Hi, next job: a travelling robot portal that lays the aluminium planks of trailer side walls, ready for the welder. Two people do this by hand now and their backs won't last. We need the first machine working in our launch customer's hall this year, then two a year, so nothing that waits for costly tooling. These lines run fifteen years, so we must be able to repair the arm ourselves and reorder every joint drive from the trade.

The planks are hollow, 1,625 mm long, with an 18 mm square chamber open at each end. They lie across the direction of travel, their middle about 900 mm above the floor. The machine takes 150 kg of planks along, sets each one down within 2 mm of the same place every time, and pushes it against the last one with 4.5 kN spread along its length. Keep 1 m clear above the floor over the part already laid. It's a six-axis arm rated 50 kg at the flange, with 35 kg left for the load, and 1.8 m reach from its upright axis. The flange is ISO 9409-1-80-6-M8, to suit tools they own. Travel is 4 m at 0.5 m/s for now; they'll lengthen the line later. The floor strip is 9 m by 5.5 m, no pits, and the lot stays under 5.5 t. The hall gives 400 V three-phase at 32 A and air at 6 bar. It works to ISO 10218, behind their fence.

Aim for €150,000 a machine to build. We have a general machine shop with milling, turning, welding and sheet metal. Around us are foundries, a forge, gear cutters, hardeners, grinders, plastics moulders, extruders, printers, painters and a board house.

**Design reasoning**

## What the planks and the hall ask for

Three load cases size the machine:

- **Arm stretched level with 50 kg.** This sets the shoulder and the deck.
- **Pushing a plank home.** The 4.5 kN comes back into the travel drives.
- **Running into the end stops.** By the mass budget about 3.8 t moves, planks included. At 0.6 m/s that is ½ × 3,800 × 0.6² = 680 J.

At two a year, dies and moulds are out. Wooden patterns, laser cutting and catalogue drives are in.

## Choices that shape the portal

| Question | Chosen | Rejected, and why |
|---|---|---|
| Place of the arm | Upright on the deck, working down through an open rear bay | Hung below: a 0.9 m wall, 0.18 m from wrist to flange and 0.54 m from shoulder to base lift the deck's underside past 1.6 m, and the deck then stands between the arm and the planks it carries |
| Travel drive | Rack and pinion on both sides | Driven wheels: 9.3 kN a wheel × 0.15 × 2 = 2.8 kN, less than the push |
| Arm | Own castings round catalogue reducers and servos | A complete bought arm: quicker, but we could not reorder its joints one by one |
| Wrist motors | Behind the elbow, with shafts through the forearm | At the wrist: each 6 kg motor loads the shoulder with 6 × 9.81 × 1.9 = 112 N m, against about 50 N m behind the elbow |
| Plank grip | A peg into each end chamber | Suction: does not locate the plank, and drops it when air fails |

## A deck that carries arm, planks and cabinets

The deck is 4,750 × 2,700 mm, with its top at 1,450 mm and its underside at 1,150 mm. The cross beams are 200 × 300 × 8 mm box. Arm and load, 5.9 kN on two beams, bend them about 0.3 mm. Stretching the arm adds a couple of about 4.9 kN on each beam, which moves the tool some 2.7 mm. This repeats, so it can be taught.

Two belt conveyors, rated 100 kg each, carry the planks against two stanchions. One shaft drives both. Friction needs about 0.3 × 150 × 9.81 × 0.06 = 26 N m, and the geared motor gives 330 N m.

## Tracks that can be lengthened

Hardened plates, 1 m long and 190 × 25 mm, are screwed to box beams on the floor. Four 160 mm steel wheels run on them; profiled linear guides would need machined beds over the full 8 m, which the price aim rules out. Four rollers guide the portal on the near track only; the far side floats, so a small gauge error cannot jam it.

Each drive stands on a plate that swings about a pin and follows its own track on two eccentric rollers. These set the rack's backlash and keep it. Hooks under the track plates, with 0.3 mm play, stop the portal lifting at the buffers. With the drives cut off, two buffers share the 680 J, 340 J each against 600 J. The limit switches that must cut them at both ends aren't in the model yet.

## Torque at each axis

Link masses are estimates: lower arm 95 kg, elbow and forearm 110 kg, wrist 45 kg.

| Axis | Needed | Rated / peak |
|---|---|---|
| Travel | 3.8 t × 0.5 m/s² = 1.9 kN | 4.1 / 10 kN a side |
| Turn | 660 kg m² × 2 rad/s² = 1.3 kN m | 1.96 / 4.9 kN m |
| Shoulder | load 50 × 9.81 × 2.16 = 1.1, links 2.4: 3.5 kN m | 3.1 / 7.8 kN m |
| Elbow | load 0.6, links 0.7: 1.3 kN m | 1.18 / 2.95 kN m |
| Roll, bend | 50 × 9.81 × 0.245 = 120 N m | 265, 245 N m rated |
| Twist | 11 kg m² × 10 rad/s² = 110 N m | 245 / 610 N m |

The travel gearbox sees 10 kN × 0.042 m = 420 N m at peak, against 450 N m. The shoulder brake holds 43 × 129 = 5.5 kN m.

Cycloidal reducers suit the joints because they have little backlash and bring their own main bearings. Bend and twist run through the forearm as a tube with a rod inside it, then through mitre gears and spur pairs in the two cheeks of the wrist.

## Holding a plank, then pushing it home

Each jaw is a steel finger with a 16 mm square toe that enters the chamber by 32 mm. Open, the toes stand 1,656 mm apart. The left jaw runs to its stop and is the datum; the right one presses with 420 N. Spring-applied rod locks hold 1,000 N without air. Bar, plates, cylinders and jaws weigh about 10 kg, inside the 15 kg allowed.

Under the deck, two guided air cylinders of 80 mm bore push a 2 m bar with 2.7 kN each. They stand 450 mm to either side of the arm's middle, so the bar backs the whole of a plank laid straight ahead. Hung to the far side of the deck, it would miss part of the plank, and the push would be off the plank's middle. Spread over 1.625 m, the 5.4 kN bend the bar by less than 0.1 mm, so the push stays even. The travel brakes hold 20 × 16 / 0.042 = 7.6 kN a side against it.

## Materials and processes at two a year

| Pieces | Material | Process | What it asks of the shape |
|---|---|---|---|
| Frames, deck, track beams | S235 hollow section | sawn, welded | straight members, mitred ends |
| Gussets, webs, brackets | S235 | laser-cut, some folded | flat outlines |
| Arm seat | S235 | flame-cut, machined after welding | a face that can be milled on the deck |
| Track plates | 42CrMo4 | sawn, drilled, hardened, ground | short lengths, all alike but the ends |
| Arm base, head, lower arm | cast iron | sand-cast, milled | draft, cores, stock on seats |
| Elbow housing, forearm, wrist | aluminium A356 | sand-cast, machined | as above |
| Separate spur gears | 16MnCr5 | turned, hobbed, hardened, bore ground | room for the hob to run out |
| Line shaft, twist rod | hardened shaft steel | sawn ground bar, keyseats milled | one diameter |
| Cabinets | DC01 | laser-cut, folded | bends of one sheet thickness |
| Gripper bar | aluminium 6063-T6 | sawn channel | constant section |

Beyond the shoulder-driven lower arm the castings are aluminium, because each kilogram at the wrist costs about 19 N m at the shoulder.

## Bought parts, cables and air

Servos, reducers, planetary gearboxes, racks, bearings, conveyors, air cylinders and control units are bought. Supply, air and the fence's stop circuit arrive through an energy chain. It lies on its side in a covered trough on the floor, inside the far track. A tray along the front beam links the two cabinets.

The arm's harness rises through the hollow turn reducer and the lower arm, and ends at the elbow. Only the gripper's hoses and switch leads pass the wrist, outside it. A stop opens the contactors, which also cut the 24 V of the brakes and of the vent valve above the mast's filter. This valve then shuts off the air and empties every line behind itself; it can also be shut and locked by hand. The filter and its short hose to the valve stay at 6 bar, so the hall's supply must be shut off before either is opened. The press's own valve vents its cylinders when it is at rest: a closed centre would shut 6 bar in, and the bar could still push.

## Assembly and service

1. Level and anchor the tracks, then stand the end frames on them.
2. Lower the travel drives into mesh and bolt on the deck.
3. Fit press, feed motor and conveyors.
4. Build the arm aside, starting from its turning head, and lift it onto its seat.
5. Fit gripper and cabinets, wire up and test the stops.

A wheel's axle slides out after its cap is unscrewed. Motors come off their outer faces; at every arm joint but the turn, arm and gripper must hang in a sling first, because the joint's brake comes off with the motor. The line shaft lifts out of an open-topped stand, together with its conveyors.

## Check against the brief

| Target | Verdict |
|---|---|
| 50 kg at flange, 35 kg load | Missed for long holds, to be tested in cycles: stretched level, shoulder and elbow need a tenth or more above their continuous rating. The controller rests the arm on its brakes until each motor's root-mean-square torque is back within it, which costs cycle time |
| Reach 1.8 m | Met: 2.06 m to the wrist's centre |
| Travel 4 m, 0.5 m/s | Met: 4.48 m, 0.6 m/s |
| Within 2 mm each time | To be tested; the toes' play in the chamber takes 1 mm each way, and the errors of arm and travel must first be added to it |
| Push 4.5 kN, spread along the plank | Met: 2 × 2.7 = 5.4 kN, centred on the plank, through a bar that backs its whole length |
| 150 kg of planks | Met: belts rated 200 kg |
| 1 m clear over the laid wall | Met while laying: 1.15 m behind the press; missed if the portal drives back over the wall |
| Strip 9 × 5.5 m, no pits | Met: 8 × 4.9 m, on the floor |
| Under 5.5 t | Not shown: 4.4 t budgeted, nearer 5 t when the pieces are added up, which is too close for an estimate; a full mass list is due before release, then to be weighed |
| Flange | Met: six M8 on an 80 mm circle |
| Air at 6 bar | Met: the cylinders are rated at 6 bar |
| 400 V 32 A | Not shown: two 10 kVA converters, the 2.2 kW inverter and 1 kW of 24 V supplies make 23 kVA, against √3 × 400 × 32 = 22 kVA. The highest joint load has to be worked out, and capped by the controls if it is over |
| ISO 10218 | To be assessed with the fence; a stop cuts the drives and vents the air, and both supplies can be locked off |
| Repair from trade parts | Met for the servos and most reducers; the bend reducer's centre bores and the input gears of bend and twist are finished to order, so each machine comes with a finished spare of these and drawings for making the next, at extra cost |
| €150,000 | Not costed; sawn sections, laser-cut plate, sand castings and a bought rack serve it, but the parts list must be priced before release |
| Fifteen years | Not shown: the life of reducers, bearings and welds must be calculated from the customer's cycles |
| First machine this year | Open: delivery times for castings, reducers and servos have to be asked |

Weak spots:

- **The press cylinders hang to 862 mm.** The portal cannot carry them back over a laid wall, so the wall must leave first.
- **Fast moves are weak.** At top speed the shoulder, elbow and turn motors give about a third of their rated torque. They hold all of it only to about 70° a second, so the controller must slow loaded moves, and the cycle time that results has to be worked out.

Can each wall leave before the portal drives back? If not, the press, its seats and their brackets, its valve and the hoses must lift above 1 m for that drive, and come down again to push. That lift has still to be worked out, and the model that follows doesn't have it.

design.py (build123d, millimetres) builds the pieces and their assembly, and ends with product, the parts list, where each made piece names the folder of its shop programs. Its other words: bodies: what moves as one, the first standing still; joins: how the copies of a body hold; joints: a tree, each at 0 in the pose drawn; stops: copies that meet at the end of a range; couples: gears, screws, belts and cables; followers: pushed along until they touch; cables: drawn only; order: each copy with the way it comes from, and how far; show: about six seconds of the product at work; stands: false if it is held, hung or bolted down; mounted: what a wall, door or bench holds; yearly: how many are made in a year; spec: the ratings, loads, sizes and flows of such a product; turn: leaves its place by turning; drives: what moves each axis; tools: tool points with their payload. Part 1 of 7:

FILE: design.py
"""Travelling portal with a six-axis 50 kg arm that lays the planks of trailer walls."""
import functools
import math
from bisect import bisect
from collections import namedtuple
from itertools import accumulate

from build123d import *


Bar = namedtuple("Bar", "w h wall length start end", defaults=(0, 0))
Tray = namedtuple("Tray", "w h t sides rise")
Holes = namedtuple("Holes", "plane points d depth kind", defaults=("clear",))
Seat = namedtuple("Seat", "plane face steps clear", defaults=((), 14))
Gear = namedtuple("Gear", "module teeth start end")
Keyway = namedtuple("Keyway", "d width depth start end")
Key = namedtuple("Key", "width height length floor")
Servo = namedtuple("Servo", "frame length flange pilot circle screw shaft reach key bolt")
Reducer = namedtuple("Reducer", "od spigot depth flange out hub bore case_circle case_count case_screw hub_circle hub_count hub_screw")
Cabinet = namedtuple("Cabinet", "w d h t")
Unit = namedtuple("Unit", "w h d")
Stop = namedtuple("Stop", "rv t start end radius lug")
Ram = namedtuple("Ram", "length w h bore stroke piston rod guide guide_at yoke")

PITCH = {3: 0.5, 4: 0.7, 5: 0.8, 6: 1, 8: 1.25, 10: 1.5, 12: 1.75, 16: 2, 20: 2.5}
CLEAR = {3: 3.4, 4: 4.5, 5: 5.5, 6: 6.6, 8: 9, 10: 11, 12: 13.5, 16: 17.5, 20: 22}
HEAD = {3: (5.5, 2.5), 4: (7, 3), 5: (8.5, 4), 6: (10, 5), 8: (13, 6), 10: (16, 8), 12: (18, 10), 16: (24, 14), 20: (30, 17)}
UP, RIGHT, BACK = Vector(0, 0, 1), Vector(1, 0, 0), Vector(0, 1, 0)
SLIP, WIDE_SLIP = 0.04, 0.15  # play of a pilot, and of a reducer's large spigots
GRIP, SNUG, LEAD_IN = 0.04, 0.01, 0.5  # interference under a pressed gear or wheel, and of a bearing's ring
STOCK, DRAFT, PILOT = 8, 1.5, 3


def tan(degrees):
    return math.tan(math.radians(degrees))


def cos(degrees):
    return math.cos(math.radians(degrees))


def polar(radius, degrees):
    return radius * cos(degrees), radius * cos(degrees - 90)


def circle(d, count, first=0):
    return [polar(d / 2, first + 360 * k / count) for k in range(count)]


def corners(x, y):
    return [(a * x, b * y) for a in (-1, 1) for b in (-1, 1)]


def spread(length, count, y=0):
    """The middles of so many equal parts of a length."""
    return [(length * ((k + 0.5) / count - 0.5), y) for k in range(count)]


def facing(way, x=0, y=0, z=0):
    """The plane through a point that looks that way."""
    return Plane((x, y, z), x_dir=BACK if abs(way.X) > 0.9 else RIGHT, z_dir=way)


def on(plane, points, height=0):
    return [plane.location * Pos(x, y, height) for x, y in points]


TURN, SHOULDER, ELBOW, ROLL, BEND, TWIST = -25, 0, -27, 0, 63, 62

# Deck
SPAN, DECK_LENGTH, DECK_TOP = 4750, 2700, 1450
BEAM_W, BEAM_H, SIDE_W, CAP_T = 200, 300, 150, 10
DECK_UNDER, FRONT = DECK_TOP - BEAM_H, -DECK_LENGTH / 2
OUTER_BEAM_Y = (DECK_LENGTH - BEAM_W) / 2
UNDER_BEAM_X = 290
INNER_BEAM_Y = (-450, 550)
BAY = INNER_BEAM_Y[0] + OUTER_BEAM_Y - BEAM_W
BAY_Y = (INNER_BEAM_Y[0] - OUTER_BEAM_Y) / 2
ARM_X, SEAT_TOP, SEAT = 50, 1450, (600, 560, 40)
JOINT_PLATE, JOINT_Y = (260, 480, 25), (-1170, 0, 1170)
GUSSET, GUSSET_Y = (50, 125, 10), (-110, 110)

# End frames
TUBE, LEG_LEAN, LEG_TOP_Y = 140, 17, 1245
FRAME_X, FRAME_TOP = (SPAN - SIDE_W) / 2, DECK_UNDER - 2 * JOINT_PLATE[2]
SILL_UNDER, SILL_HALF = 185, 1150
SILL_TOP, CHORD_UNDER = SILL_UNDER + TUBE, FRAME_TOP - TUBE
POST_Y, BRACE_TOP_Y, BRACE_LEAN = 400, 550, 38
FRAME_END, END_T = 1610, 12
SKIRT_LOW, SKIRT_TOP, SKIRT_T, TOE_W, RIB_PITCH, RIB_COUNT = 25, 250, 10, 75, 470, 7
WHEEL_D, WHEEL_W, WHEEL_Y, WHEEL_INSET = 160, 50, 1295, 23
CHEEK_T, CHEEK_LOW, BEARING_CAP, AXLE_D, WHEEL_SHOULDER = 20, 140, (104, 6), 25, 30
HOOK_Y, HOOK_POST_T, HOOK_T, HOOK_LOW, HOOK_GAP, HOOK_SCREWS = 900, 25, 16, 47, 0.3, [(-51, 59), (-51, 85)]
GUIDE_Y, GUIDE_D, GUIDE_THROW, GUIDE_BLOCK, GUIDE_PLATE = 1020, 35, 1, (70, 80, 35), (266, 80, 16)

RAIL_LENGTH, RAIL_COUNT, BEAM_COUNT, FOOT_COUNT = 1000, 8, 2, 12
TRACK_LENGTH, TRACK_END, TRACK_TOP, TRACK_X = RAIL_COUNT * RAIL_LENGTH, 1800, 125, 2235
TRACK_PLATE, TRACK_FOOT, FOOT_PITCH = (190, 25), (280, 90, 20), TRACK_LENGTH / FOOT_COUNT
TRACK_Y = TRACK_END - TRACK_LENGTH / 2
GUIDE_X, GUIDE_Z = (TRACK_PLATE[0] + GUIDE_D) / 2, SILL_UNDER - GUIDE_BLOCK[2] - GUIDE_PLATE[2]
TRACK_HOLES = spread(RAIL_LENGTH, 9, 19 - TRACK_PLATE[0] / 2)
RAIL_SCREWS = spread(RAIL_LENGTH, 6)  # from inside the beam
BEAM_SCREWS = spread(TRACK_LENGTH / BEAM_COUNT, RAIL_COUNT // BEAM_COUNT * len(RAIL_SCREWS))
END_STOP, END_STOP_INSET, END_STOP_SCREWS, BUFFER, BUFFER_Z = (120, 60, 60), 25, [(-28, 0), (28, 0)], (100, 50, 80), 33
END_STOP_X = (RAIL_LENGTH - END_STOP[1]) / 2
BUFFER_REACH = END_STOP[1] + BUFFER[2] + FRAME_END + END_T
TRAVEL = (TRACK_END - TRACK_LENGTH + BUFFER_REACH, TRACK_END - BUFFER_REACH)
TRAVEL_PINION, RACK_SIDE, RACK_TEETH = Gear(3, 28, 0, 28), 29, 572
RACK_PITCH = math.pi * TRAVEL_PINION.module
RACK_X = TRACK_X - TRACK_PLATE[0] / 2 - TRAVEL_PINION.module - 2
DRIVE_X, DRIVE_Y, DRIVE_PLATE = RACK_X - TRAVEL_PINION.module * TRAVEL_PINION.teeth / 2, -380, (362, 500, 16)
# Each drive plate swings about a pin on the rack's pitch line, and follows its own track on two rollers
DRIVE_ROLLERS = [(TRACK_X + GUIDE_X - DRIVE_X, 0), (TRACK_X - GUIDE_X - DRIVE_X, -105)]
HANGER, HANGER_Y, HANGER_BUSH_X, HANGER_PLAY = (340, 80, 35), 210, (-40, 100), 0.2
HANGER_BUSHES, DRIVE_Z = [(x, way * HANGER_Y) for x in HANGER_BUSH_X for way in (-1, 1)], SILL_UNDER - HANGER[2] - HANGER_PLAY
GEARBOX_LENGTH, GEARBOX_REACH = 255, 79
GEARBOX_TOP = Plane((0, 0, GEARBOX_LENGTH), x_dir=(1, 1, 0), z_dir=UP)
LUBRICATOR_AT, LUBRICATOR_SEAT, LUBRICATOR_SCREWS, LUBRICATOR_HEIGHT = (0, 125), (140, 70, 10), [(-60, 0), (60, 0)], 215
GREASE_WAY = (-66, 95)  # through the drive plate
TROUGH_X, TROUGH_LENGTH, TROUGH_SCREW, OUTRIGGER = 1865, 2 * FOOT_PITCH - 2, (100, 22), (350, TRACK_FOOT[1], 8)
TROUGH_LID_TOP, LID_SCREWS = 124, spread(TROUGH_LENGTH, 3, 102)  # above the floor
CHAIN_END, CHAIN_END_SCREWS, CHAIN_BEND, CHAIN_Z = (84, 90, 40), [(0, -60), (0, -85)], 100, 60  # the energy chain lies on its side under the lid
CHAIN_FIXED_AT, CHAIN_MOVING_AT, CHAIN_LOOP_Y = -300, -230, 200  # along the middle trough, along the mast and along the track
MAST, MAST_T, MAST_Y = [(-275, 20), (20, 20), (70, 200), (70, 645), (-15, 645), (-15, 500), (-85, 500), (-85, 100), (-275, 100)], 8, -165
MAST_LINES, CLAMP_AT, CLAMP_SCREWS, REGULATOR_AT = {-20: 8, 0: 14, 20: 12}, [(-35, 200), (-35, 290)], [(-38, 0), (38, 0)], (25, 445)  # lines: place and diameter
CHAIN_PAD, CHAIN_PAD_AT, CHAIN_PAD_SCREWS = (70, 100, 16), (35, SILL_TOP + 20), [(0, -35), (0, 35)]
REGULATOR_SCREWS, REGULATOR_PORT = [(-24, 34), (24, 34)], (40, 22, 35)
VENT_AT, VENT_SCREWS = (25, 575), [(0, -50), (0, 50)]  # the vent valve, above the filter on the mast

# Press under the deck: two guided air cylinders push each laid plank home with a bar
PRESS_X, PRESS_BAR_X, PRESS_SEAT, PRESS_SCREWS = (ARM_X - 450, ARM_X + 450), ARM_X, (240, 240, 16), corners(100, 53)
PRESS = Ram(280, 200, 92, 80, 200, 30, 25, 25, (78, 0), 22)
PRESS_WEB, PRESS_WEB_Y, PRESS_BAR_SCREWS = [(-115, 0), (115, 0), (175, 180), (-175, 180)], 75, [(-45, 0), (45, 0)]
PRESS_STRIP, PRESS_VALVE_X, PRESS_VALVE_SCREWS = (40, 6), ARM_X, [(-55, 0), (55, 0)]
PRESS_GRIP, PRESS_PORTS = 74, (-20, 20)

BARS = {
    "Track beam": Bar(120, 80, 6, TRACK_LENGTH / BEAM_COUNT),
    "Cross beam": Bar(BEAM_W, BEAM_H, 8, SPAN - 2 * CAP_T),
    "Inner beam": Bar(BEAM_W, BEAM_H, 8, SPAN - 2 * SIDE_W),
    "Side beam": Bar(SIDE_W, BEAM_H, 8, DECK_LENGTH - 2 * BEAM_W),
    "Bearer": Bar(150, 200, 8, BAY),
    "Conveyor bearer": Bar(160, 80, 8, INNER_BEAM_Y[1] - INNER_BEAM_Y[0] - BEAM_W),
    "Sill": Bar(TUBE, TUBE, 6, 2 * SILL_HALF),
    "Leg": Bar(TUBE, TUBE, 6, (FRAME_TOP - SILL_UNDER) / cos(LEG_LEAN), -LEG_LEAN, -LEG_LEAN),
    "Top chord": Bar(TUBE, TUBE, 6, 2 * LEG_TOP_Y + TUBE * tan(LEG_LEAN) - TUBE / cos(LEG_LEAN), LEG_LEAN, -LEG_LEAN),
    "Post": Bar(120, 120, 5, CHORD_UNDER - SILL_TOP),
    "Brace": Bar(100, 100, 5, (CHORD_UNDER - SILL_TOP) / cos(BRACE_LEAN), -BRACE_LEAN, -BRACE_LEAN),
    "Stanchion": Bar(70, 70, 4, 740),
    "Stand foot": Bar(80, 80, 8, 940),
    "Motor stool": Bar(120, 80, 10, 200),
    "Under beam": Bar(160, 120, 6, 1020),
    "Deck stub": Bar(50, 30, 3, 160),
    "Mullion": Bar(25, 25, 2, 1380),
    "Chain arm": Bar(40, 40, 4, 360),
    "Lubricator post": Bar(100, 60, 5, 250),
    "Press block": Bar(160, 60, 6, 220),
    "Press bar": Bar(60, 60, 5, 2000),
}

# Cabinets and deck equipment
CONTROLLER, CONTROLLER_Z, APRON, DOOR_DEPTH, DOOR_GAP = Cabinet(800, 650, 1000, 2), 1460, 105, 20, 2
SWITCHGEAR, SWITCHGEAR_X, SWITCHGEAR_Z = Cabinet(950, 400, 1400, 2), 1810, DECK_TOP + 80
CONTROLLER_X = (CONTROLLER.w - SPAN) / 2
CHASSIS_T, DOOR_FRAME_T, MULLION_HALF, DOOR_SEAL, REBATE, MEETING_GAP = 5, 3, 22, (10, 3), 6, 8
HINGE_BACK, LATCH_PIVOT, LATCH_DEPTH, EARTH_STUD = 7, 27, DOOR_DEPTH + DOOR_GAP + DOOR_FRAME_T, 16
STAND = [(0, 0), (420, 0), (420, 45), (80, 1070), (80, SWITCHGEAR.h), (0, SWITCHGEAR.h)]
STANCHION_X, STANCHION_Y, STANCHION_WEB = 560, 500, [(0, 0), (330, 0), (330, 120), (15, 720), (0, 720)]
STANCHION_HEAD, STANCHION_HEAD_TOP = (160, 170, 25), 770  # on the far stanchion
STAND_WEB_X, STAND_LUG = SWITCHGEAR.w / 2 - 22, (50, 40)
STAND_SCREWS = [(side * (STAND_WEB_X - (CAP_T + STAND_LUG[0]) / 2), SWITCHGEAR.h / 2 - 60) for side in (-1, 1)]  # through the cabinet's back
LIFTING_LUG, LUG_EYE, STAND_DUCT, DUCT_SCREWS = (80, 110, 12), 36, (740, 40, 25), [(x, 0) for x in (-300, 0, 300)]
STUB_X, STUB_Y = (-555, -370), FRONT + BEAM_W / 2
TRAY_Y, TRAY_UNDER, TRAY_SHIFT, TRAY_HOLE_PITCH = FRONT - 70, 1345, -5, 50
TRAY_LENGTH = (SPAN + 20) / 3  # tray and lid are folded in three lengths
TRAY_LIDS = {f"{name} tray lid": TRAY_SHIFT + k * TRAY_LENGTH for k, name in enumerate(("Near", "Middle", "Far"), -1)}
BRACKET_X = [TRAY_SHIFT + TRAY_LENGTH / 3 * k for k in range(-4, 5)]
RISERS, RISER_W, RISER_RUN = {-1430: "Riser", -925: "Riser", 2328: "End riser"}, 76, 180
RISER_X, RISER_R, LID_OPENING = list(RISERS), {"Riser": (155, 70), "End riser": (115, 50)}, (RISER_W - 12, 76)
SENSOR_X, LOOP_X = (-650, 940), 190
FEED_X, FEED_Z, FEED_REACH = -1110, 1650, 700
# The geared motor drives two belts between the inner beams, which carry the stack of planks against the stanchions
FEED_SHAFT, FEED_BEARING, BEARING_STAND = 68, 20, (75, 140, 16)
CHAIN_PITCH, SPROCKET_TEETH, CHAIN_LINKS, CHAIN_SLOPE, CHAIN_PLANE, SPROCKET_HUB = 25.4, 14, 42, 45, 125, (74, -42, 22)  # roller chain ISO 606 16B-1
TOOTH_WIDTH, CHAIN_WIDTHS = 16, (17, 32)  # the sprocket; the chain between its inner plates and over its outer ones
SPROCKET_R, CHAIN_SPAN = CHAIN_PITCH / 2 / cos(90 - 180 / SPROCKET_TEETH), CHAIN_PITCH * (CHAIN_LINKS - SPROCKET_TEETH) / 2
LINE_SHAFT_AT, SPROCKET_KEY = polar(CHAIN_SPAN, CHAIN_SLOPE), CHAIN_PLANE + sum(SPROCKET_HUB[1:]) / 2
CONVEYOR_X, CONVEYOR, CONVEYOR_HEIGHT, CONVEYOR_FEET = (ARM_X - 450, ARM_X + 450), (575, 120, 50), 70, (150, 430)
GUARD_Z, GUARD_SCREWS = 160, [(65, 85), (65, 125)]
LINE_SHAFT, LINE_KEYS = (FEED_X - CONVEYOR_X[1] - 50, CHAIN_PLANE + SPROCKET_HUB[2]), (*(FEED_X - x for x in CONVEYOR_X), SPROCKET_KEY)
AIR_X, AIR_Y, AIR_FRONT = -705, -1250, (220, 84, 3)
FITTING_X, FITTING_Y, BRACKET_T, FITTING_SCREWS = (-128, 150), 38, 5, [(-70, 26), (70, 26)]  # the brackets of the air fittings and of the junction box
AIR_UNIT_AT, ISLAND_AT, ISLAND_SCREWS, VALVE_ROWS = (-53, 92), (38, 80), [(0, -61), (0, 61)], [13 * k - 47 for k in range(6)]
JUNCTION_BOX, JUNCTION_Z, JUNCTION_SCREWS, JUNCTION_GLANDS = (200, 175, 105), 142, corners(70, 36), (-70, -35, 0, 35, 70)
CONDUIT_Z, CONDUIT_HOLE = 100, 54  # the dress pack leaves by the back of the junction box
SENSOR_HUB_AT, SENSOR_HUB_SCREWS, SENSOR_PORTS = (125, -60), [(-62, 0), (62, 0)], (-42, -14, 14, 42)
PENDANT, PENDANT_AT = (169, 315, 50), (10, 590)
TRAYS = {
    "Controller shell": Tray(CONTROLLER.w, CONTROLLER.h, CONTROLLER.t, "EW", CONTROLLER.d - DOOR_DEPTH - DOOR_GAP),
    "Controller door": Tray(CONTROLLER.w, CONTROLLER.h - APRON - 3, CONTROLLER.t, "NSEW", DOOR_DEPTH),
    "Controller apron": Tray(CONTROLLER.w, APRON, CONTROLLER.t, "EW", DOOR_DEPTH + DOOR_GAP),
    "Controller chassis": Tray(700, 620, CHASSIS_T, "EW", 25),
    "Cabinet shell": Tray(SWITCHGEAR.w, SWITCHGEAR.h, SWITCHGEAR.t, "EW", SWITCHGEAR.d - DOOR_DEPTH - DOOR_GAP),
    "Cabinet left door": Tray((SWITCHGEAR.w - MEETING_GAP) / 2, SWITCHGEAR.h, SWITCHGEAR.t, "NSEW", DOOR_DEPTH),
    "Cabinet right door": Tray((SWITCHGEAR.w - MEETING_GAP) / 2, SWITCHGEAR.h, SWITCHGEAR.t, "NSEW", DOOR_DEPTH),
    "Cabinet chassis": Tray(840, 1100, CHASSIS_T, "EW", 25),
    "Cable tray": Tray(TRAY_LENGTH, 100, 1.5, "NS", 60),
    **dict.fromkeys(TRAY_LIDS, Tray(TRAY_LENGTH, 106, 1.5, "NS", 12)),
    "Tray bracket": Tray(60, 110, 6, "N", 50),
    "Chain trough": Tray(TROUGH_LENGTH, 280, 2, "NS", 110),
    "Trough lid": Tray(TROUGH_LENGTH, 215, 3, "S", 40),
    "Fitting bracket": Tray(200, 190, BRACKET_T, "S", 40),
    "Valve bracket": Tray(170, 148, BRACKET_T, "S", 40),
    "Air stand": Tray(540, 160, 6, "EW", 140),
    "Chain guard": Tray(510, 150, 2, "SE", 55),
}
UNITS = {
    "Converter": Unit(110, 260, 240), "Servo amplifier": Unit(120, 260, 240), "CPU rack": Unit(200, 200, 190), "Power supply": Unit(70, 150, 130),
    "Contactor unit": Unit(110, 130, 120), "Breaker": Unit(76, 130, 90), "PLC": Unit(300, 150, 130), "Safety relay": Unit(46, 100, 115),
    "Inverter": Unit(110, 200, 160), "Terminal block": Unit(360, 60, 50), "Motor terminals": Unit(260, 44, 50),
}
CONTROLLER_UNITS = {"Converter": [(-250, -140)], "Servo amplifier": [(-90, -140), (70, -140), (230, -140)], "Breaker": [(-280, 190)],
                    "Contactor unit": [(-165, 190)], "Power supply": [(-55, 190)], "CPU rack": [(100, 180)], "Motor terminals": [(0, 34)]}
CABINET_UNITS = {"Breaker": [(-320, 400)], "Power supply": [(-200, 400)], "PLC": [(185, 400)], "Safety relay": [(375, 400)],
                 "Contactor unit": [(-310, 20)], "Converter": [(-130, 20)], "Servo amplifier": [(100, 20)], "Inverter": [(260, 20)], "Terminal block": [(220, -400)]}
BRAKE_BOARD, BRAKE_BOARD_AT, BOARD_HOLES = (100, 120, 1.6), (275, 175), corners(44, 54)
BOARD_PLUGS = [(-28, 50), (-42, 0), (40, 0)]  # supply, control, brakes
FAN_AT = [(-180, 390), (180, 390)]
VENTS = {"Controller": [(-330, 200), (-330, 400)], "Cabinet": [(520, 190)]}  # in the right wall: above its middle, and from the back

# Arm: axis distances
SHOULDER_X, SHOULDER_Z, LOWER_ARM, ELBOW_OFFSET, FOREARM, FLANGE_X = 145, 540, 870, 210, 1025, 175

LARGE_SERVO = Servo(180, 240, 18, 114.3, 200, 12, 35, 79, 10, 12)
MEDIUM_SERVO = Servo(130, 215, 12, 110, 145, 8, 24, 55, 8, 8)
SMALL_SERVO = Servo(100, 185, 10, 95, 115, 6, 19, 45, 6, 6)
DRAW_BOLT_GRIP = 16
TURN_RV = Reducer(345, 260, 36, 30, 66, 220, 90, 316, 12, 12, 176, 9, 16)
SHOULDER_RV = Reducer(325, 284, 50, 25, 72, 245, 52, 304, 16, 12, 170, 12, 16)
ELBOW_RV = Reducer(221, 186, 30, 20, 54, 160, 40, 204, 12, 10, 116, 12, 12)
ROLL_RV = Reducer(222, 182, 26, 18, 42, 140, 66, 204, 8, 10, 96, 9, 10)
WRIST_RV = Reducer(133, 113, 18, 12, 44, 94, 21, 123, 16, 5, 76, 8, 8)
BEND_RV, BEND_BEARINGS = WRIST_RV._replace(bore=30), (-WRIST_RV.depth, WRIST_RV.out - 7)

# Base and turning head
FOOT, DRUM_D, DRUM_TOP, BASE_FACE = (430, 520, 32), 384, 278, 222
PLUG_BOX_X, PLUG_BOX, PLUG_Z = -290, (220, 250), 140
PLUG_WALL = facing(Vector(-1, 0, tan(1)), PLUG_BOX_X, 0, PLUG_Z)
HEAD_FACE, HEAD_RIM = BASE_FACE - PILOT + TURN_RV.out, 430
TURN_PINION, CENTRE_GEAR = Gear(2.5, 22, 100, 122), Gear(2.5, 78, -62, -42)
TURN_MOTOR_X, TURN_MOTOR_Z = -TURN_PINION.module * (TURN_PINION.teeth + CENTRE_GEAR.teeth) / 2, 448
SHOULDER_FACE, SHOULDER_MOTOR_Y, HOOD_Z, HOOD_Y = 43, 52, 392, 130
SHELF_R, SHELF_FROM, SHELF_TO = (196, 320), 170, 295
CONDUIT_BOX, CONDUIT_BOX_AT = (110, 60, 200), (65, -285)
CABLE_TUBE, TUBE_FLANGE, TUBE_SEAL, TUBE_SEAL_Z = (65, 4, 175), (216, 4, 100, 20), (65, 80, 8), HEAD_FACE + 68

# Lower arm: x along it, z outward along the joint axes
ARM_WALL, ARM_PARTING = 10, 172
ARM_ROWS = [(x, -half, half, z0, z1, (4.5, 6), ARM_PARTING) for x, half, z0, z1 in (
    (-150, 150, 118, 222), (30, 147, 118, 224), (170, 116, 114, 242), (270, 104, 106, 252), (420, 104, 106, 256), (570, 106, 118, 256), (675, 112, 118, 249),
    (740, 121, 98, 235), (800, 129, 93, 220), (870, 132, 93, 208))]
ARM_ENDS = dict(start=(150, "z"), draft=3)
ARM_HEAD, ARM_SKIRT = [(134, 92), (136, ARM_PARTING), (132, 192), (116, 207), (90, 213)], (127, 122)  # the head's contour (r, z); the hollow that takes the elbow's stop
ARM_HUBS = [(0, SHOULDER_RV, SHOULDER_FACE, 140, 210, 232), (LOWER_ARM, ELBOW_RV, 69, 145, 146, 224)]  # x, reducer, its seat, screw floor, opening, cover seat
ARM_BANDS, ARM_WINDOWS, ARM_WINDOW_D, ARM_CLIPS, ARM_CLIP_Z = {205: 116, 685: 119}, (245, 640), 56, (280, 620), 260
ARM_BUSH_Z = (104, 116)
HUB_CAP, FLANGE_CAP = (80, 10), (24, 7)  # sealing caps behind the reducers' bores

# Stops: a lug on the lower arm meets a padded block on each reducer's flange, a little past the axis' range
SHOULDER_RANGE, ELBOW_RANGE, OVERRUN = (-90, 135), (-80, 206), 0.5
STOP_PAD = (16, 6)
STOP_BLOCKS = {"Shoulder stop": Stop(SHOULDER_RV, 25, 90 - SHOULDER_RANGE[0], 450 - SHOULDER_RANGE[1], 172, 50),
               "Elbow stop": Stop(ELBOW_RV, 20, -90 - ELBOW_RANGE[0], 270 - ELBOW_RANGE[1], 117, 30)}
STOP_LUGS = [(178, 28, 72), (LOWER_ARM - 122, 20, 93)]  # middle and length along the lower arm, and the height of the tip
# The head's stop pin throws a pawl on the base over to either side, so that the turn axis has more than a full turn
TURN_PIN_R, PAWL_X, PAWL, PAWL_PLAY, PAWL_SWING = 200, -268, (67, 24, 20), 1.2, 23

# Elbow housing and forearm
ELBOW_FACE, ELBOW_MOTOR_Y, CASE_REAR, CASE_FRONT, MOTOR_PLATE_T = ARM_HUBS[1][2], -19, 70, 215, 14
CASE_RIM, CASE_CORNER = [(112, 86), (0, 92), (-112, 86), (-112, 4), (36, -132), (112, -36)], 40  # the gear case's back, about the roll axis
CASE_R, CASE_WALL, CASE_BULKHEAD = 114, 10, (CASE_REAR + 57, CASE_REAR + 75)
ELBOW_NECK = [(0, 0), (70, -86), (CASE_FRONT - 12, 104), (CASE_FRONT - 12, 180), (CASE_REAR + 7, 180), (CASE_REAR + 7, 70)]
MOTOR_PLATE, MOTOR_PILOT_DEPTH = [(-114, 88), (-114, -16), (-22, -84), (-18, -116), (82, -116), (140, -14), (140, 88)], 5
SPUR, SPUR_W = 2, 12
MOTOR_RADIUS, MOTOR_ANGLES, PINION_HOLES = SPUR * 36, (295, 30, 150), (52, 80, 80)  # roll, bend, twist
WRIST_MOTORS = [polar(MOTOR_RADIUS, angle) for angle in MOTOR_ANGLES]
TWIST_PLANE, BEND_PLANE, ROLL_PLANE, HUB_RELIEF = CASE_REAR + 4, CASE_REAR + 19, CASE_REAR + 38, (32, 10)
ROLL_SHAFT, ROLL_BEARING, ROLL_FLANGE_T = CASE_FRONT - 4 - ROLL_PLANE, 22, 21
ROLL_SEAL, THRUST_RING, CIRCLIP, SHIM = (28, 47, 7), (12, 26, 4), (23.9, 1.2), (20, 28, 1)  # DIN 3760; AXK 1226 with its washers; DIN 471; DIN 988
FOREARM_ROOT, FORK_REAR = CASE_FRONT + ROLL_RV.out - PILOT + ROLL_FLANGE_T, -173
FOREARM_LENGTH, FOREARM_SPIGOT, FOREARM_FLANGE = FOREARM + FORK_REAR - FOREARM_ROOT, 3.7, 14
NECK_R, NECK_SCREWS, NECK_RECESS = 53, circle(77, 10, 18), 45  # the wrist is screwed on from inside the forearm

# Wrist
FORK_R, FORK_TAIL_R, FORK_FLANK_R, FORK_GAP, FORK_HALF, FORK_WAIST, FORK_FLOOR = 82, 54, 420, 62, 96, 37, 70
LAY_X, CHEEK_GEAR, COVER_DEPTH = -102, 112, 30
CHEEK_MIDDLE = (LAY_X - FORK_TAIL_R + FORK_R) / 2
NECK_ROWS = [(x, -w, w, -h, h, n) for x, w, h, n in (
    (FORK_REAR - STOCK, NECK_R, NECK_R, 2), (-166, NECK_R + 1, NECK_R - 1, 2), (-146, 66, 47, 2.4), (-124, 82, 39.5, 4.5), (-106, 88, FORK_WAIST, 7), (LAY_X + FORK_WAIST, 88, FORK_WAIST, 7))]
COVER_DOME, COVER_ROOM = [(0, 0), (1.5, 10), (7, 20), (16, 26), (28, 29), (40, COVER_DEPTH)], [(10.5, -5), (11.5, 8), (13.5, 17), (20, 22), (32, 24.5)]  # how far inside the cheek's outline, and how high
# Two pairs of mitre gears share one apex: the small pair of the twist rod runs inside the large pair of the bend tube
MITRE, MITRE_BACK, MITRE_SCREW_Z = Gear(1.5, 28, 14.5, 24), 30, 26.5
MITRE_SHOULDER, MITRE_HUB, ROD_MITRE_HUB = MITRE_BACK + SHIM[2], 32, 24
BEND_MITRE, BEND_MITRE_BACK, BEND_MITRE_HUB, BEND_MITRE_DISH = Gear(2, 28, 19, MITRE_BACK + THRUST_RING[2]), 48, 34, 30.5
LAY_BEARINGS, BEARING_SEAT, BEARING_SHOULDER = (32, 84), 47 - SNUG, 44.6  # for the outer ring of a 6005
BEND_LAY_BEARINGS, BEND_SEAT, BEND_SHOULDER = (50, 79), 62 - SNUG, 59.4  # for the outer ring of a 6305
TRUNNION_PILOT, TRUNNION_FLANGE, TRUNNION_SCREWS = 80, 108, circle(96, 6)
SWING_R, SWING_LEFT, TOOL_FLANGE_T = 50, 56, 16
SWING_RIGHT = FORK_FLOOR + WRIST_RV.flange - WRIST_RV.out + PILOT
SWING_FACE = FLANGE_X - TOOL_FLANGE_T - WRIST_RV.out

# Bend tube and twist rod, from the elbow along the forearm
TUBE_START, TUBE_END = TWIST_PLANE + SPUR_W + THRUST_RING[2], FOREARM + LAY_X - MITRE_BACK - THRUST_RING[2]
ROD_START, ROD_END = TWIST_PLANE - SPUR_W, FOREARM + LAY_X - MITRE.start
BEND_TUBE, TWIST_ROD = TUBE_END - TUBE_START, ROD_END - ROD_START
NEEDLE_SEAT = 215
NEEDLE_BUSHES = [z for depth in (1, 45, NEEDLE_SEAT - 11) for z in (depth, BEND_TUBE - 10 - depth)]  # from each end of the tube: a pair behind the gear, and a steady against whirling
BEND_HUB = (4, 17)
CIRCLIPS = (BEND_PLANE + BEND_HUB[0] - CIRCLIP[1] - TUBE_START, BEND_PLANE + BEND_HUB[1] - TUBE_START)
CIRCLIP_GROOVES = [(CIRCLIP[0], z - 0.05, z + CIRCLIP[1] + 0.05) for z in CIRCLIPS]
TUBE_KEY_AT, ROD_KEY_AT = BEND_PLANE + sum(BEND_HUB) / 2 - TUBE_START, TWIST_PLANE - ROD_START
SEAL_TRACK = (ROLL_SEAL[0] - 0.1, FOREARM_ROOT - ROLL_FLANGE_T - 4 - TUBE_START, FOREARM_ROOT - 4 - TUBE_START)

# Gripper
GRIP_BAR, GRIP_PLATE, GRIP_PLATE_X, GRIP_SCREWS = (1300, 180, 80, 5), (240, 70, 10), 670, [(x, y) for x in (570, 630) for y in (-22, 22)]
CYLINDER_X, JAW_STROKE = 735, 50
CYLINDER = Ram(110, 54, 76, 40, JAW_STROKE, 12, 16, 12, (0, 28), 12)
ROD_LOCK_X, CYLINDER_PORTS, CYLINDER_SCREWS, JAW_SCREWS = 43, [(-24, 50), (18, 30)], corners(46, 19), [(0, -15), (0, 15)]
JAW, JAW_TOP, JAW_TOE = (16, 145, 16), 30, (32, 16)  # the square toe enters a chamber in the end of the 1625 plank, and holds it up, down and sideways

# Gears and keyways (DIN 6885)
AXLE_KEY, TUBE_KEY, ROD_KEY = Key(12, 8, 56, 15), Key(4, 4, 10, 10), Key(4, 4, 20, 3.5)
GEARS = {
    "Travel pinion": TRAVEL_PINION, "Turn pinion": TURN_PINION,
    "Roll pinion": Gear(SPUR, 22, ROLL_PLANE - TWIST_PLANE, ROLL_PLANE - TWIST_PLANE + SPUR_W), "Roll shaft": Gear(SPUR, 50, 0, SPUR_W),
    "Wrist pinion": Gear(SPUR, 36, 0, SPUR_W), "Bend wheel": Gear(SPUR, 36, 0, SPUR_W), "Twist wheel": Gear(SPUR, 36, 0, SPUR_W),
    "Lay gear": Gear(SPUR, 38, 0, 10), "Wrist wheel": Gear(SPUR, 64, 0, 10),
}
KEYWAYS = {
    "Travel pinion": Keyway(40, 12, 3.3, 0, 28), "Turn pinion": Keyway(35, 10, 3.3, 10, 122),
    "Roll pinion": Keyway(19, 6, 2.8, 0, 46), "Wrist pinion": Keyway(19, 6, 2.8, 0, 27),
    "Bend wheel": Keyway(25, TUBE_KEY.width, 1.8, 0, BEND_HUB[1]), "Twist wheel": Keyway(12, ROD_KEY.width, 1.8, -SPUR_W, SPUR_W),
}


def steps(z, *runs, lead=LEAD_IN, inside=False):
    """A turned contour (r, z) from z upward through runs (diameter, end), with both ends chamfered."""
    points = []
    for d, end in runs:
        points += [(d / 2, z), (d / 2, end)]
        z = end
    (r0, z0), (r1, z1), out = points[0], points[-1], lead if inside else -lead
    return [(r0 + out, z0), (r0, z0 + lead), *points[1:-1], (r1, z1 - lead), (r1 + out, z1)]


def bored(z, *runs):
    return steps(z, *runs, inside=True)


def tip(name):
    return GEARS[name].module * (GEARS[name].teeth + 2)


WHEEL_HALF = WHEEL_INSET + WHEEL_W / 2

# Turned pieces: outer and inner contour
TURNED = {
    "Travel wheel": (steps(-WHEEL_HALF, (96, WHEEL_HALF - WHEEL_W), (WHEEL_D, WHEEL_HALF)), bored(-WHEEL_HALF, (72 - SNUG, -WHEEL_SHOULDER), (64, WHEEL_SHOULDER), (72 - SNUG, WHEEL_HALF))),
    "Wheel axle": (steps(1 - TUBE / 2, (AXLE_D - SLIP, TUBE / 2), lead=1), []),
    "Axle sleeve": (steps(-19.5, (44, -17), (35 + SNUG, 0)), bored(-19.5, (AXLE_D, 0))),
    "Hanger bush": (steps(-HANGER[2] - HANGER_PLAY, (16, 0), (40, 6)), bored(-HANGER[2] - HANGER_PLAY, (CLEAR[10], 6))),
    "Travel pinion": (steps(0, (tip("Travel pinion"), 28)), bored(0, (40, 28))),
    "Sprocket shaft": (steps(1 - FEED_SHAFT, (40 - SLIP / 2, FEED_SHAFT), (50, CHAIN_PLANE + SPROCKET_HUB[1]), (40 - SLIP / 2, CHAIN_PLANE + SPROCKET_HUB[2])), []),
    "Turn pinion": (steps(10, (48, 100), (tip("Turn pinion"), 122)), bored(10, (35, 122))),
    "Roll pinion": (steps(0, (36, GEARS["Roll pinion"].start), (tip("Roll pinion"), 46)), bored(0, (19, 46))),
    "Wrist pinion": (steps(0, (tip("Wrist pinion"), SPUR_W), (36, 27)), bored(0, (19, 27))),
    "Roll shaft": (steps(0, (tip("Roll shaft"), SPUR_W), (51, ROLL_BEARING), (45 + SNUG, 40), (42 + GRIP, ROLL_SHAFT)), bored(0, (37 - SNUG, 8), (30, ROLL_SHAFT))),
    "Bend wheel": (steps(0, (tip("Bend wheel"), SPUR_W), (40, BEND_HUB[1])), bored(0, (38, BEND_HUB[0]), (25 + 2 * SNUG, BEND_HUB[1]))),
    "Bend tube": ([*steps(0, (25 + SNUG, 30))[:-1], *steps(36, (ROLL_SEAL[0], FOREARM + FORK_REAR + 4 - TUBE_START), (25 + SNUG, FOREARM + LAY_X - BEND_MITRE_BACK - SHIM[2] - TUBE_START),
                                                           (20 + GRIP, BEND_TUBE))[1:]], bored(0, (16, 1), (15, BEND_TUBE - 1), (16, BEND_TUBE))),
    "Twist wheel": (steps(-SPUR_W, (28, 0), (tip("Twist wheel"), SPUR_W)), bored(-SPUR_W, (12, SPUR_W))),
    "Lay gear": (steps(0, (tip("Lay gear"), 10), (32, 16)), bored(0, (20, 16))),
    "Wrist wheel": (steps(0, (tip("Wrist wheel"), 10), (32, 11)), bored(0, (20, 11))),
    "Lay shaft": (steps(MITRE.start, (20 + GRIP, MITRE_SHOULDER), (25 + SNUG, LAY_BEARINGS[0] + 12), (30, LAY_BEARINGS[1]), (25 + SNUG, FORK_HALF), (20 + GRIP, CHEEK_GEAR)), []),
    "Bend lay shaft": (steps(BEND_MITRE.end, (20 + GRIP, BEND_MITRE_BACK + SHIM[2]), (25 + SNUG, BEND_LAY_BEARINGS[0] + 17), (32, BEND_LAY_BEARINGS[1]), (25 + SNUG, FORK_HALF), (20 + GRIP, CHEEK_GEAR)), []),
    "Trunnion": (steps(29, (59, 44), (60 + SNUG, SWING_LEFT), (65, FORK_GAP), (TRUNNION_PILOT - SLIP, FORK_FLOOR), (TRUNNION_FLANGE, FORK_FLOOR + 10), (72, FORK_HALF)),
                 bored(29, (BEARING_SHOULDER, LAY_BEARINGS[0]), (BEARING_SEAT, FORK_HALF))),
    "Roll flange": (steps(0, (176, ROLL_FLANGE_T)), bored(0, (ROLL_RV.hub, PILOT), (ROLL_SEAL[1], PILOT + ROLL_SEAL[2]), (40, ROLL_FLANGE_T - 4), (130, ROLL_FLANGE_T))),
    "Tool flange": (steps(-TOOL_FLANGE_T - PILOT, (100, 0)), bored(-TOOL_FLANGE_T - PILOT, (WRIST_RV.hub, -TOOL_FLANGE_T), (24, -6), (50, 0))),  # ISO 9409-1-80-6-M8
    "Cable tube": ([*steps(0, (CABLE_TUBE[0] + GRIP, TUBE_FLANGE[3]), (70, TUBE_FLANGE[3] + 4), (CABLE_TUBE[0] + SNUG, CABLE_TUBE[2] - 4))[:-1], (CABLE_TUBE[0] / 2 - 1.5, CABLE_TUBE[2])],
                   bored(0, (CABLE_TUBE[0] - 2 * CABLE_TUBE[1], CABLE_TUBE[2]))),
    "Tube flange": (steps(-TUBE_FLANGE[1], (TUBE_FLANGE[0], 0), (TUBE_FLANGE[2] - SLIP, TUBE_FLANGE[3])), bored(-TUBE_FLANGE[1], (CABLE_TUBE[0], TUBE_FLANGE[3]))),
    "Pawl pin": (steps(-PAWL[2] - 4, (30, -PAWL[2] - PAWL_PLAY), (21.9, 0), (20 + GRIP, 30)), []),
    "Pendant peg": (steps(-40, (20, -36), (12, 0)), []),
}


def case_points(rv):
    return circle(rv.case_circle, rv.case_count, 180 / rv.case_count)


def hub_points(rv):
    return circle(rv.hub_circle, rv.hub_count, 180 / rv.hub_count)


def case_holes(plane, rv, depth):
    return Holes(plane, case_points(rv), rv.case_screw, depth, "tap")


def servo_holes(plane, servo, depth, kind="tap"):
    return Holes(plane, circle(servo.circle, 4, 45), servo.screw, depth, kind)


# Machined seats of the castings: plane, size of the faced area, bores (diameter, depth)
SEATS = {
    "Arm base": {
        "foot": Seat(facing(-UP), (-PLUG_BOX_X * 2 + 30, FOOT[1] + 10)),
        "reducer": Seat(facing(UP, z=BASE_FACE), 256, [(TURN_RV.hub, PILOT), (TUBE_FLANGE[2], 32)]),
        "screws": Seat(facing(-UP, z=BASE_FACE - 28), 226),
    },
    "Turning head": {
        "turn reducer": Seat(facing(-UP, z=HEAD_FACE), HEAD_RIM + 10, [(TURN_RV.spigot, TURN_RV.depth + 2)]),
        "seal": Seat(facing(-UP, z=TUBE_SEAL_Z - 2), 0, [(TUBE_SEAL[1], TUBE_SEAL[2] + 2)]),
        "turn motor": Seat(facing(UP, TURN_MOTOR_X, 0, TURN_MOTOR_Z), 236, [(LARGE_SERVO.pilot, 26)]),
        "shoulder reducer": Seat(facing(-BACK, SHOULDER_X, -SHOULDER_FACE, SHOULDER_Z), 342, [(SHOULDER_RV.spigot, SHOULDER_RV.depth + 2)]),
        "shoulder motor": Seat(facing(BACK, SHOULDER_X, SHOULDER_MOTOR_Y, SHOULDER_Z), 250, [(LARGE_SERVO.pilot, 32)]),
    },
    "Lower arm": {
        **{f"hub {k}": Seat(facing(-UP, x, 0, seat + rv.out - PILOT), rv.hub + 34, [(rv.hub, PILOT), (HUB_CAP[0], PILOT + HUB_CAP[1] + 1)]) for k, (x, rv, seat, *_) in enumerate(ARM_HUBS)},
        **{f"cover {k}": Seat(facing(UP, x, 0, top), opening + 44) for k, (x, _, _, _, opening, top) in enumerate(ARM_HUBS)},
        **{f"screws {k}": Seat(facing(UP, x, 0, floor), opening - 4) for k, (x, _, _, floor, opening, _) in enumerate(ARM_HUBS)},
        **{f"clip {k}": Seat(facing(UP, x, 0, ARM_CLIP_Z), 96) for k, x in enumerate(ARM_CLIPS)},
    },
    "Elbow housing": {
        "elbow reducer": Seat(facing(-BACK, y=-ELBOW_FACE), 232, [(ELBOW_RV.spigot, ELBOW_RV.depth + 6)], 32),
        "elbow motor": Seat(facing(BACK, y=ELBOW_MOTOR_Y), 170, [(MEDIUM_SERVO.pilot, 19)]),
        "motor plate": Seat(facing(-RIGHT, CASE_REAR, 0, ELBOW_OFFSET), 0),
        "bearing": Seat(facing(RIGHT, CASE_BULKHEAD[1], 0, ELBOW_OFFSET), 0, [(68 - SNUG, CASE_BULKHEAD[1] - CASE_BULKHEAD[0] + 2)]),
        "roll reducer": Seat(facing(RIGHT, CASE_FRONT, 0, ELBOW_OFFSET), 240, [(ROLL_RV.spigot, ROLL_RV.depth + 2)]),
    },
    "Forearm": {
        "root": Seat(facing(-UP), 186),
        "wrist": Seat(facing(UP, z=FOREARM_LENGTH), 138),
    },
    "Wrist fork": {
        "forearm": Seat(facing(-RIGHT, FORK_REAR), 2 * NECK_R + 10, [(BEND_SEAT, LAY_X - BEND_LAY_BEARINGS[0] - FORK_REAR), (BEND_SHOULDER, 53)]),
        "right cheek": Seat(facing(-BACK, CHEEK_MIDDLE, -FORK_HALF), (250, 176)),
        "left cheek": Seat(facing(BACK, CHEEK_MIDDLE, FORK_HALF), (250, 176)),
        "reducer": Seat(facing(-BACK, y=-FORK_HALF), 0, [(WRIST_RV.od + 2, FORK_HALF - FORK_FLOOR), (WRIST_RV.spigot, 37)]),
        "trunnion": Seat(facing(BACK, y=FORK_HALF), 0, [(TRUNNION_FLANGE + 4, FORK_HALF - FORK_FLOOR), (TRUNNION_PILOT, 37)]),
        "bend lay": Seat(facing(-BACK, LAY_X, -FORK_HALF), 0, [(BEND_SEAT, FORK_HALF - BEND_LAY_BEARINGS[0]), (BEND_SHOULDER, 73)]),
        "twist lay": Seat(facing(BACK, LAY_X, FORK_HALF), 0, [(BEARING_SEAT, FORK_HALF - LAY_BEARINGS[0]), (BEARING_SHOULDER, 73)]),
    },
    "Wrist cover": {"joint": Seat(facing(-UP, CHEEK_MIDDLE), (250, 176))},
    "Swing housing": {
        "twist reducer": Seat(facing(RIGHT, SWING_FACE), 144, [(WRIST_RV.spigot, WRIST_RV.depth + 1), (BEARING_SEAT, 55), (BEARING_SHOULDER, 82)]),
        "bend reducer": Seat(facing(-BACK, y=-SWING_RIGHT), 118, [(WRIST_RV.hub, PILOT), (34, PILOT + 2)]),
        "bearing": Seat(facing(BACK, y=SWING_LEFT), 110, [(78 - SNUG, 10.5), (66, 29)]),
    },
}


def seat(piece, name):
    return SEATS[piece][name].plane


FOOT_BOLTS = corners(180, 225) + corners(110, 225)
FOOT_DOWELS = [(0, -235), (0, 235)]
PLATE_SCREWS, PLATE_DOWELS, BRACKET_SCREWS = [(0, 76), (98, -26), (-64, -24), (-28, -59)], [(-47, -43), (86, -48)], [(128, 6), (128, 72)]
COVER_SCREWS, COVER_GRIP = [(76.5, 0), (-43, 70), (-43, -70), (-136, 35), (-136, -35)], 8
RETAINER_SCREWS, BEND_RETAINER_SCREWS = circle(60, 3, 60), circle(73, 3, 60)
TWIST_SCREWS = circle(WRIST_RV.hub_circle, 6)[1:]
TOOL_SCREWS, TOOL_DOWEL = circle(80, 6, 30), [(40, 0)]
RACK_ROW, RACK_SCREW_COUNT = -15, 32
RACK_SCREWS = spread(RACK_SCREW_COUNT * RAIL_LENGTH / len(RAIL_SCREWS), RACK_SCREW_COUNT, RACK_ROW)
RACK_DOWELS = [(x, y) for x, y in spread(TRACK_LENGTH, RAIL_COUNT, RACK_ROW) if abs(x) < RACK_SCREWS[-1][0]]  # one in the middle of each plate
JOINT_BOLTS, STOOL_SCREWS = corners(110, 200), corners(80, 30)
CONVEYOR_SCREWS = [(x, y) for x in CONVEYOR_FEET for y in (-50, 50)]
SHELF_SCREWS = [polar(205, SHELF_FROM + (SHELF_TO - SHELF_FROM) * k / 6) for k in (1, 3, 5)]
FLOOR_SCREWS = {"Controller floor": corners(325, 230), "Cabinet floor": corners(SWITCHGEAR.w / 2 - 40, 130)}
CHEEK_AXLE = (-WHEEL_Y, TRACK_TOP + WHEEL_D / 2)


def ears(layout):
    return [(x, y + way * (UNITS[name].h / 2 + 8)) for name, spots in layout.items() for x, y in spots for way in (-1, 1)]


def shifted(points, x, y):
    return [(a + x, b + y) for a, b in points]


def flipped(points):
    return [(x, -y) for x, y in points]


def hub_screw(d, hub, bore, z):
    """The thread of a set screw in a hub, at right angles to its keyway."""
    return [Holes(facing(BACK, y=hub / 2, z=z), [(0, 0)], d, (hub - bore) / 2 + 1, "tap through")]


def stop_faces(stop):
    """The two end faces of a stop block, each through the middle of its pad."""
    return [Plane(Rot(0, 0, angle) * facing(-way * BACK, stop.radius, way * (stop.lug / 2 + STOP_PAD[1]), stop.t / 2).location) for way, angle in ((1, stop.start + OVERRUN), (-1, stop.end - OVERRUN))]


PAWL_STOPS = [tuple((Rot(0, 0, way * PAWL_SWING) * Pos(36, way * (PAWL[1] / 2 + 8))).position)[:2] for way in (-1, 1)]
PAWL_SEAT = facing(UP, PAWL_X, 0, PLUG_BOX[1])
FITTING_FACES = {name: Plane((0, -TRAYS[name].h / 2, 0), x_dir=-RIGHT, z_dir=-UP) for name in ("Valve bracket", "Fitting bracket")}

RAIL_HOLES = [Holes(facing(-UP), shifted(RAIL_SCREWS, 0, RACK_X - TRACK_X - RACK_ROW), 8, 14, "tap"),
              Holes(facing(-UP), [(0, RACK_X - TRACK_X - RACK_ROW)], 8, 14, "ream"),
              Holes(facing(-UP), RAIL_SCREWS, 10, 13, "tap"), Holes(facing(UP, z=TRACK_PLATE[1]), TRACK_HOLES, 22, TRACK_PLATE[1] + 1)]

# Drilled holes: "clear", "ream", "tap" (blind) and "tap through"
HOLES = {
    "Track plate": RAIL_HOLES,
    "End track plate": [*RAIL_HOLES, Holes(facing(UP, z=TRACK_PLATE[1]), [(way * END_STOP_X, END_STOP_INSET + y) for way in (-1, 1) for y, _ in END_STOP_SCREWS], 16, TRACK_PLATE[1], "tap through")],
    "Track beam": [Holes(facing(way * UP, z=way * BARS["Track beam"].h / 2), BEAM_SCREWS, d, BARS["Track beam"].wall) for way, d in ((1, CLEAR[10]), (-1, 20))],
    "Outrigger": [Holes(facing(UP, z=OUTRIGGER[2]), corners(*TROUGH_SCREW), 6, OUTRIGGER[2], "tap through")],
    "End stop": [Holes(facing(-BACK, 0, -END_STOP[1] / 2, BUFFER_Z), [(0, 0)], 12, 22, "tap"), Holes(facing(UP, z=END_STOP[2]), END_STOP_SCREWS, CLEAR[16], END_STOP[2])],
    "Lubricator seat": [Holes(facing(UP, z=LUBRICATOR_SEAT[2]), LUBRICATOR_SCREWS, 6, LUBRICATOR_SEAT[2], "tap through")],
    "Chain mast": [Holes(facing(UP, z=MAST_T), shifted(REGULATOR_SCREWS, *REGULATOR_AT) + shifted(VENT_SCREWS, *VENT_AT) + [spot for at in CLAMP_AT for spot in shifted(CLAMP_SCREWS, *at)], 6, MAST_T, "tap through")],
    "Press seat": [Holes(facing(UP, z=PRESS_SEAT[2]), PRESS_SCREWS, 10, PRESS_SEAT[2], "tap through")],
    "Press bar": [Holes(facing(way * BACK, y=way * BARS["Press bar"].w / 2), [spot for x in PRESS_X for spot in shifted(PRESS_BAR_SCREWS, x - PRESS_BAR_X, 0)], d, BARS["Press bar"].wall)
                  for way, d in ((-1, CLEAR[12]), (1, 22))],
    "Under beam": [Holes(facing(-UP, PRESS_VALVE_X - UNDER_BEAM_X, -40, -BARS["Under beam"].h / 2), PRESS_VALVE_SCREWS, 6, BARS["Under beam"].wall, "tap through")],
    "Stand lug": [Holes(facing(UP, z=CAP_T), [(0, 0)], 8, CAP_T, "tap through")],
    "Valve bracket": [Holes(FITTING_FACES["Valve bracket"], shifted(REGULATOR_SCREWS, *AIR_UNIT_AT) + shifted(ISLAND_SCREWS, *ISLAND_AT), 6, BRACKET_T, "tap through")],
    "Frame plate": [Holes(facing(UP, z=JOINT_PLATE[2]), JOINT_BOLTS, 16, JOINT_PLATE[2], "tap through")],
    "Wheel cheek": [Holes(facing(UP, *CHEEK_AXLE, CHEEK_T), circle(88, 3, 90), 6, CHEEK_T, "tap through"), Holes(facing(UP, *CHEEK_AXLE, CHEEK_T), [(0, 0)], AXLE_D, CHEEK_T + 1, "ream")],

    "Wheel axle": [Holes(facing(UP, z=TUBE / 2), [(0, 0)], 8, 16, "tap")],
    "Hook post": [Holes(facing(UP, z=HOOK_POST_T), HOOK_SCREWS, 10, HOOK_POST_T, "tap through")],
    "Drive hanger": [Holes(facing(UP, z=HANGER[2]), [(x, 0) for x in HANGER_BUSH_X], 25, HANGER[2]), Holes(facing(UP, z=HANGER[2]), [(RACK_X - DRIVE_X, 0)], 20, HANGER[2] + 1, "ream")],
    "Guide plate": [Holes(facing(UP, z=GUIDE_PLATE[2]), [(-GUIDE_X, GUIDE_THROW), (GUIDE_X, GUIDE_THROW)], 20, GUIDE_PLATE[2] + 1, "ream")],
    "Drive plate": [Holes(facing(UP, z=DRIVE_PLATE[2]), circle(165, 4, 45), 10, DRIVE_PLATE[2], "tap through"),
                    Holes(facing(UP, z=DRIVE_PLATE[2]), HANGER_BUSHES, 10, DRIVE_PLATE[2], "tap through"),
                    Holes(facing(UP, z=DRIVE_PLATE[2]), shifted(DRIVE_ROLLERS, 0, GUIDE_THROW), 20, DRIVE_PLATE[2] + 1, "ream"),
                    Holes(facing(UP, z=DRIVE_PLATE[2]), [(RACK_X - DRIVE_X, HANGER_Y)], 20.05, DRIVE_PLATE[2] + 1, "ream")],
    "Arm seat": [Holes(facing(UP, z=SEAT[2]), [(y, x) for x, y in FOOT_BOLTS], 20, SEAT[2], "tap through"), Holes(facing(UP, z=SEAT[2]), [(y, x) for x, y in FOOT_DOWELS], 16, 20, "ream")],
    "Controller pad": [Holes(facing(UP, z=10), [(0, -230), (0, 230)], 8, 10, "tap through")],
    "Stand foot": [Holes(facing(UP, z=40), [(-260 + y, 0) for y in (-130, 130)], 8, BARS["Stand foot"].wall, "tap through"),
                   Holes(facing(BACK, -40, 40), DUCT_SCREWS, 5, BARS["Stand foot"].wall, "tap through")],
    "Motor stool": [Holes(facing(UP, z=40), STOOL_SCREWS, 10, BARS["Motor stool"].wall, "tap through")],
    "Bearing stand": [Holes(facing(UP, z=BEARING_STAND[2]), corners(50.75, 50.75), 12, BEARING_STAND[2], "tap through")],
    "Sprocket shaft": [Holes(facing(-UP, z=1 - FEED_SHAFT), [(0, 0)], 12, 22, "tap")],
    "Conveyor bearer": [Holes(facing(UP, LINE_SHAFT_AT[0] - (INNER_BEAM_Y[1] - INNER_BEAM_Y[0]) / 2, 0, BARS["Conveyor bearer"].h / 2), CONVEYOR_SCREWS, 8, BARS["Conveyor bearer"].wall, "tap through")],
    "Guard lug": [Holes(facing(UP, z=CAP_T), GUARD_SCREWS, 6, CAP_T, "tap through")],
    "Chain pad": [Holes(facing(UP, z=CHAIN_PAD[2]), CHAIN_PAD_SCREWS, 8, CHAIN_PAD[2], "tap through")],
    "Tray bracket": [Holes(facing(-UP), [(0, 15)], 6, TRAYS["Tray bracket"].t, "tap through")],
    "Air stand": [Holes(facing(-UP), [spot for x in FITTING_X for spot in shifted(FITTING_SCREWS, x, FITTING_Y)], 6, TRAYS["Air stand"].t, "tap through"),
                  Holes(facing(-UP), shifted(SENSOR_HUB_SCREWS, *SENSOR_HUB_AT), CLEAR[5], TRAYS["Air stand"].t)],
    "Pendant peg": [Holes(facing(UP), [(0, 0)], 5, 12, "tap")],
    "Jaw": [Holes(facing(RIGHT, JAW[0], 0, JAW[2] / 2), [spot[::-1] for spot in JAW_SCREWS], CLEAR[6], JAW[0])],
    "Sensor pad": [Holes(facing(UP, z=10), [(0, -32), (0, 32)], 5, 10, "tap through")],
    "Controller chassis": [Holes(facing(-UP), ears(CONTROLLER_UNITS), 5, CHASSIS_T, "tap through"), Holes(facing(-UP), shifted(BOARD_HOLES, *BRAKE_BOARD_AT), 3, CHASSIS_T, "tap through")],
    "Cabinet chassis": [Holes(facing(-UP), ears(CABINET_UNITS), 5, CHASSIS_T, "tap through")],
    "Arm base": [
        Holes(seat("Arm base", "foot"), FOOT_BOLTS, CLEAR[20], FOOT[2] + 2), Holes(seat("Arm base", "foot"), FOOT_DOWELS, 16, FOOT[2] + 2, "ream"),
        Holes(facing(UP, z=FOOT[2] + 2), FOOT_BOLTS, 36, 4, "counterbore"),
        Holes(seat("Arm base", "reducer"), hub_points(TURN_RV), CLEAR[16], 30), Holes(PLUG_WALL, corners(90, 90), 6, 12, "tap"),
        Holes(PAWL_SEAT, [(0, 0)], 20, 32, "ream"), Holes(PAWL_SEAT, PAWL_STOPS, 16, 24, "ream")],
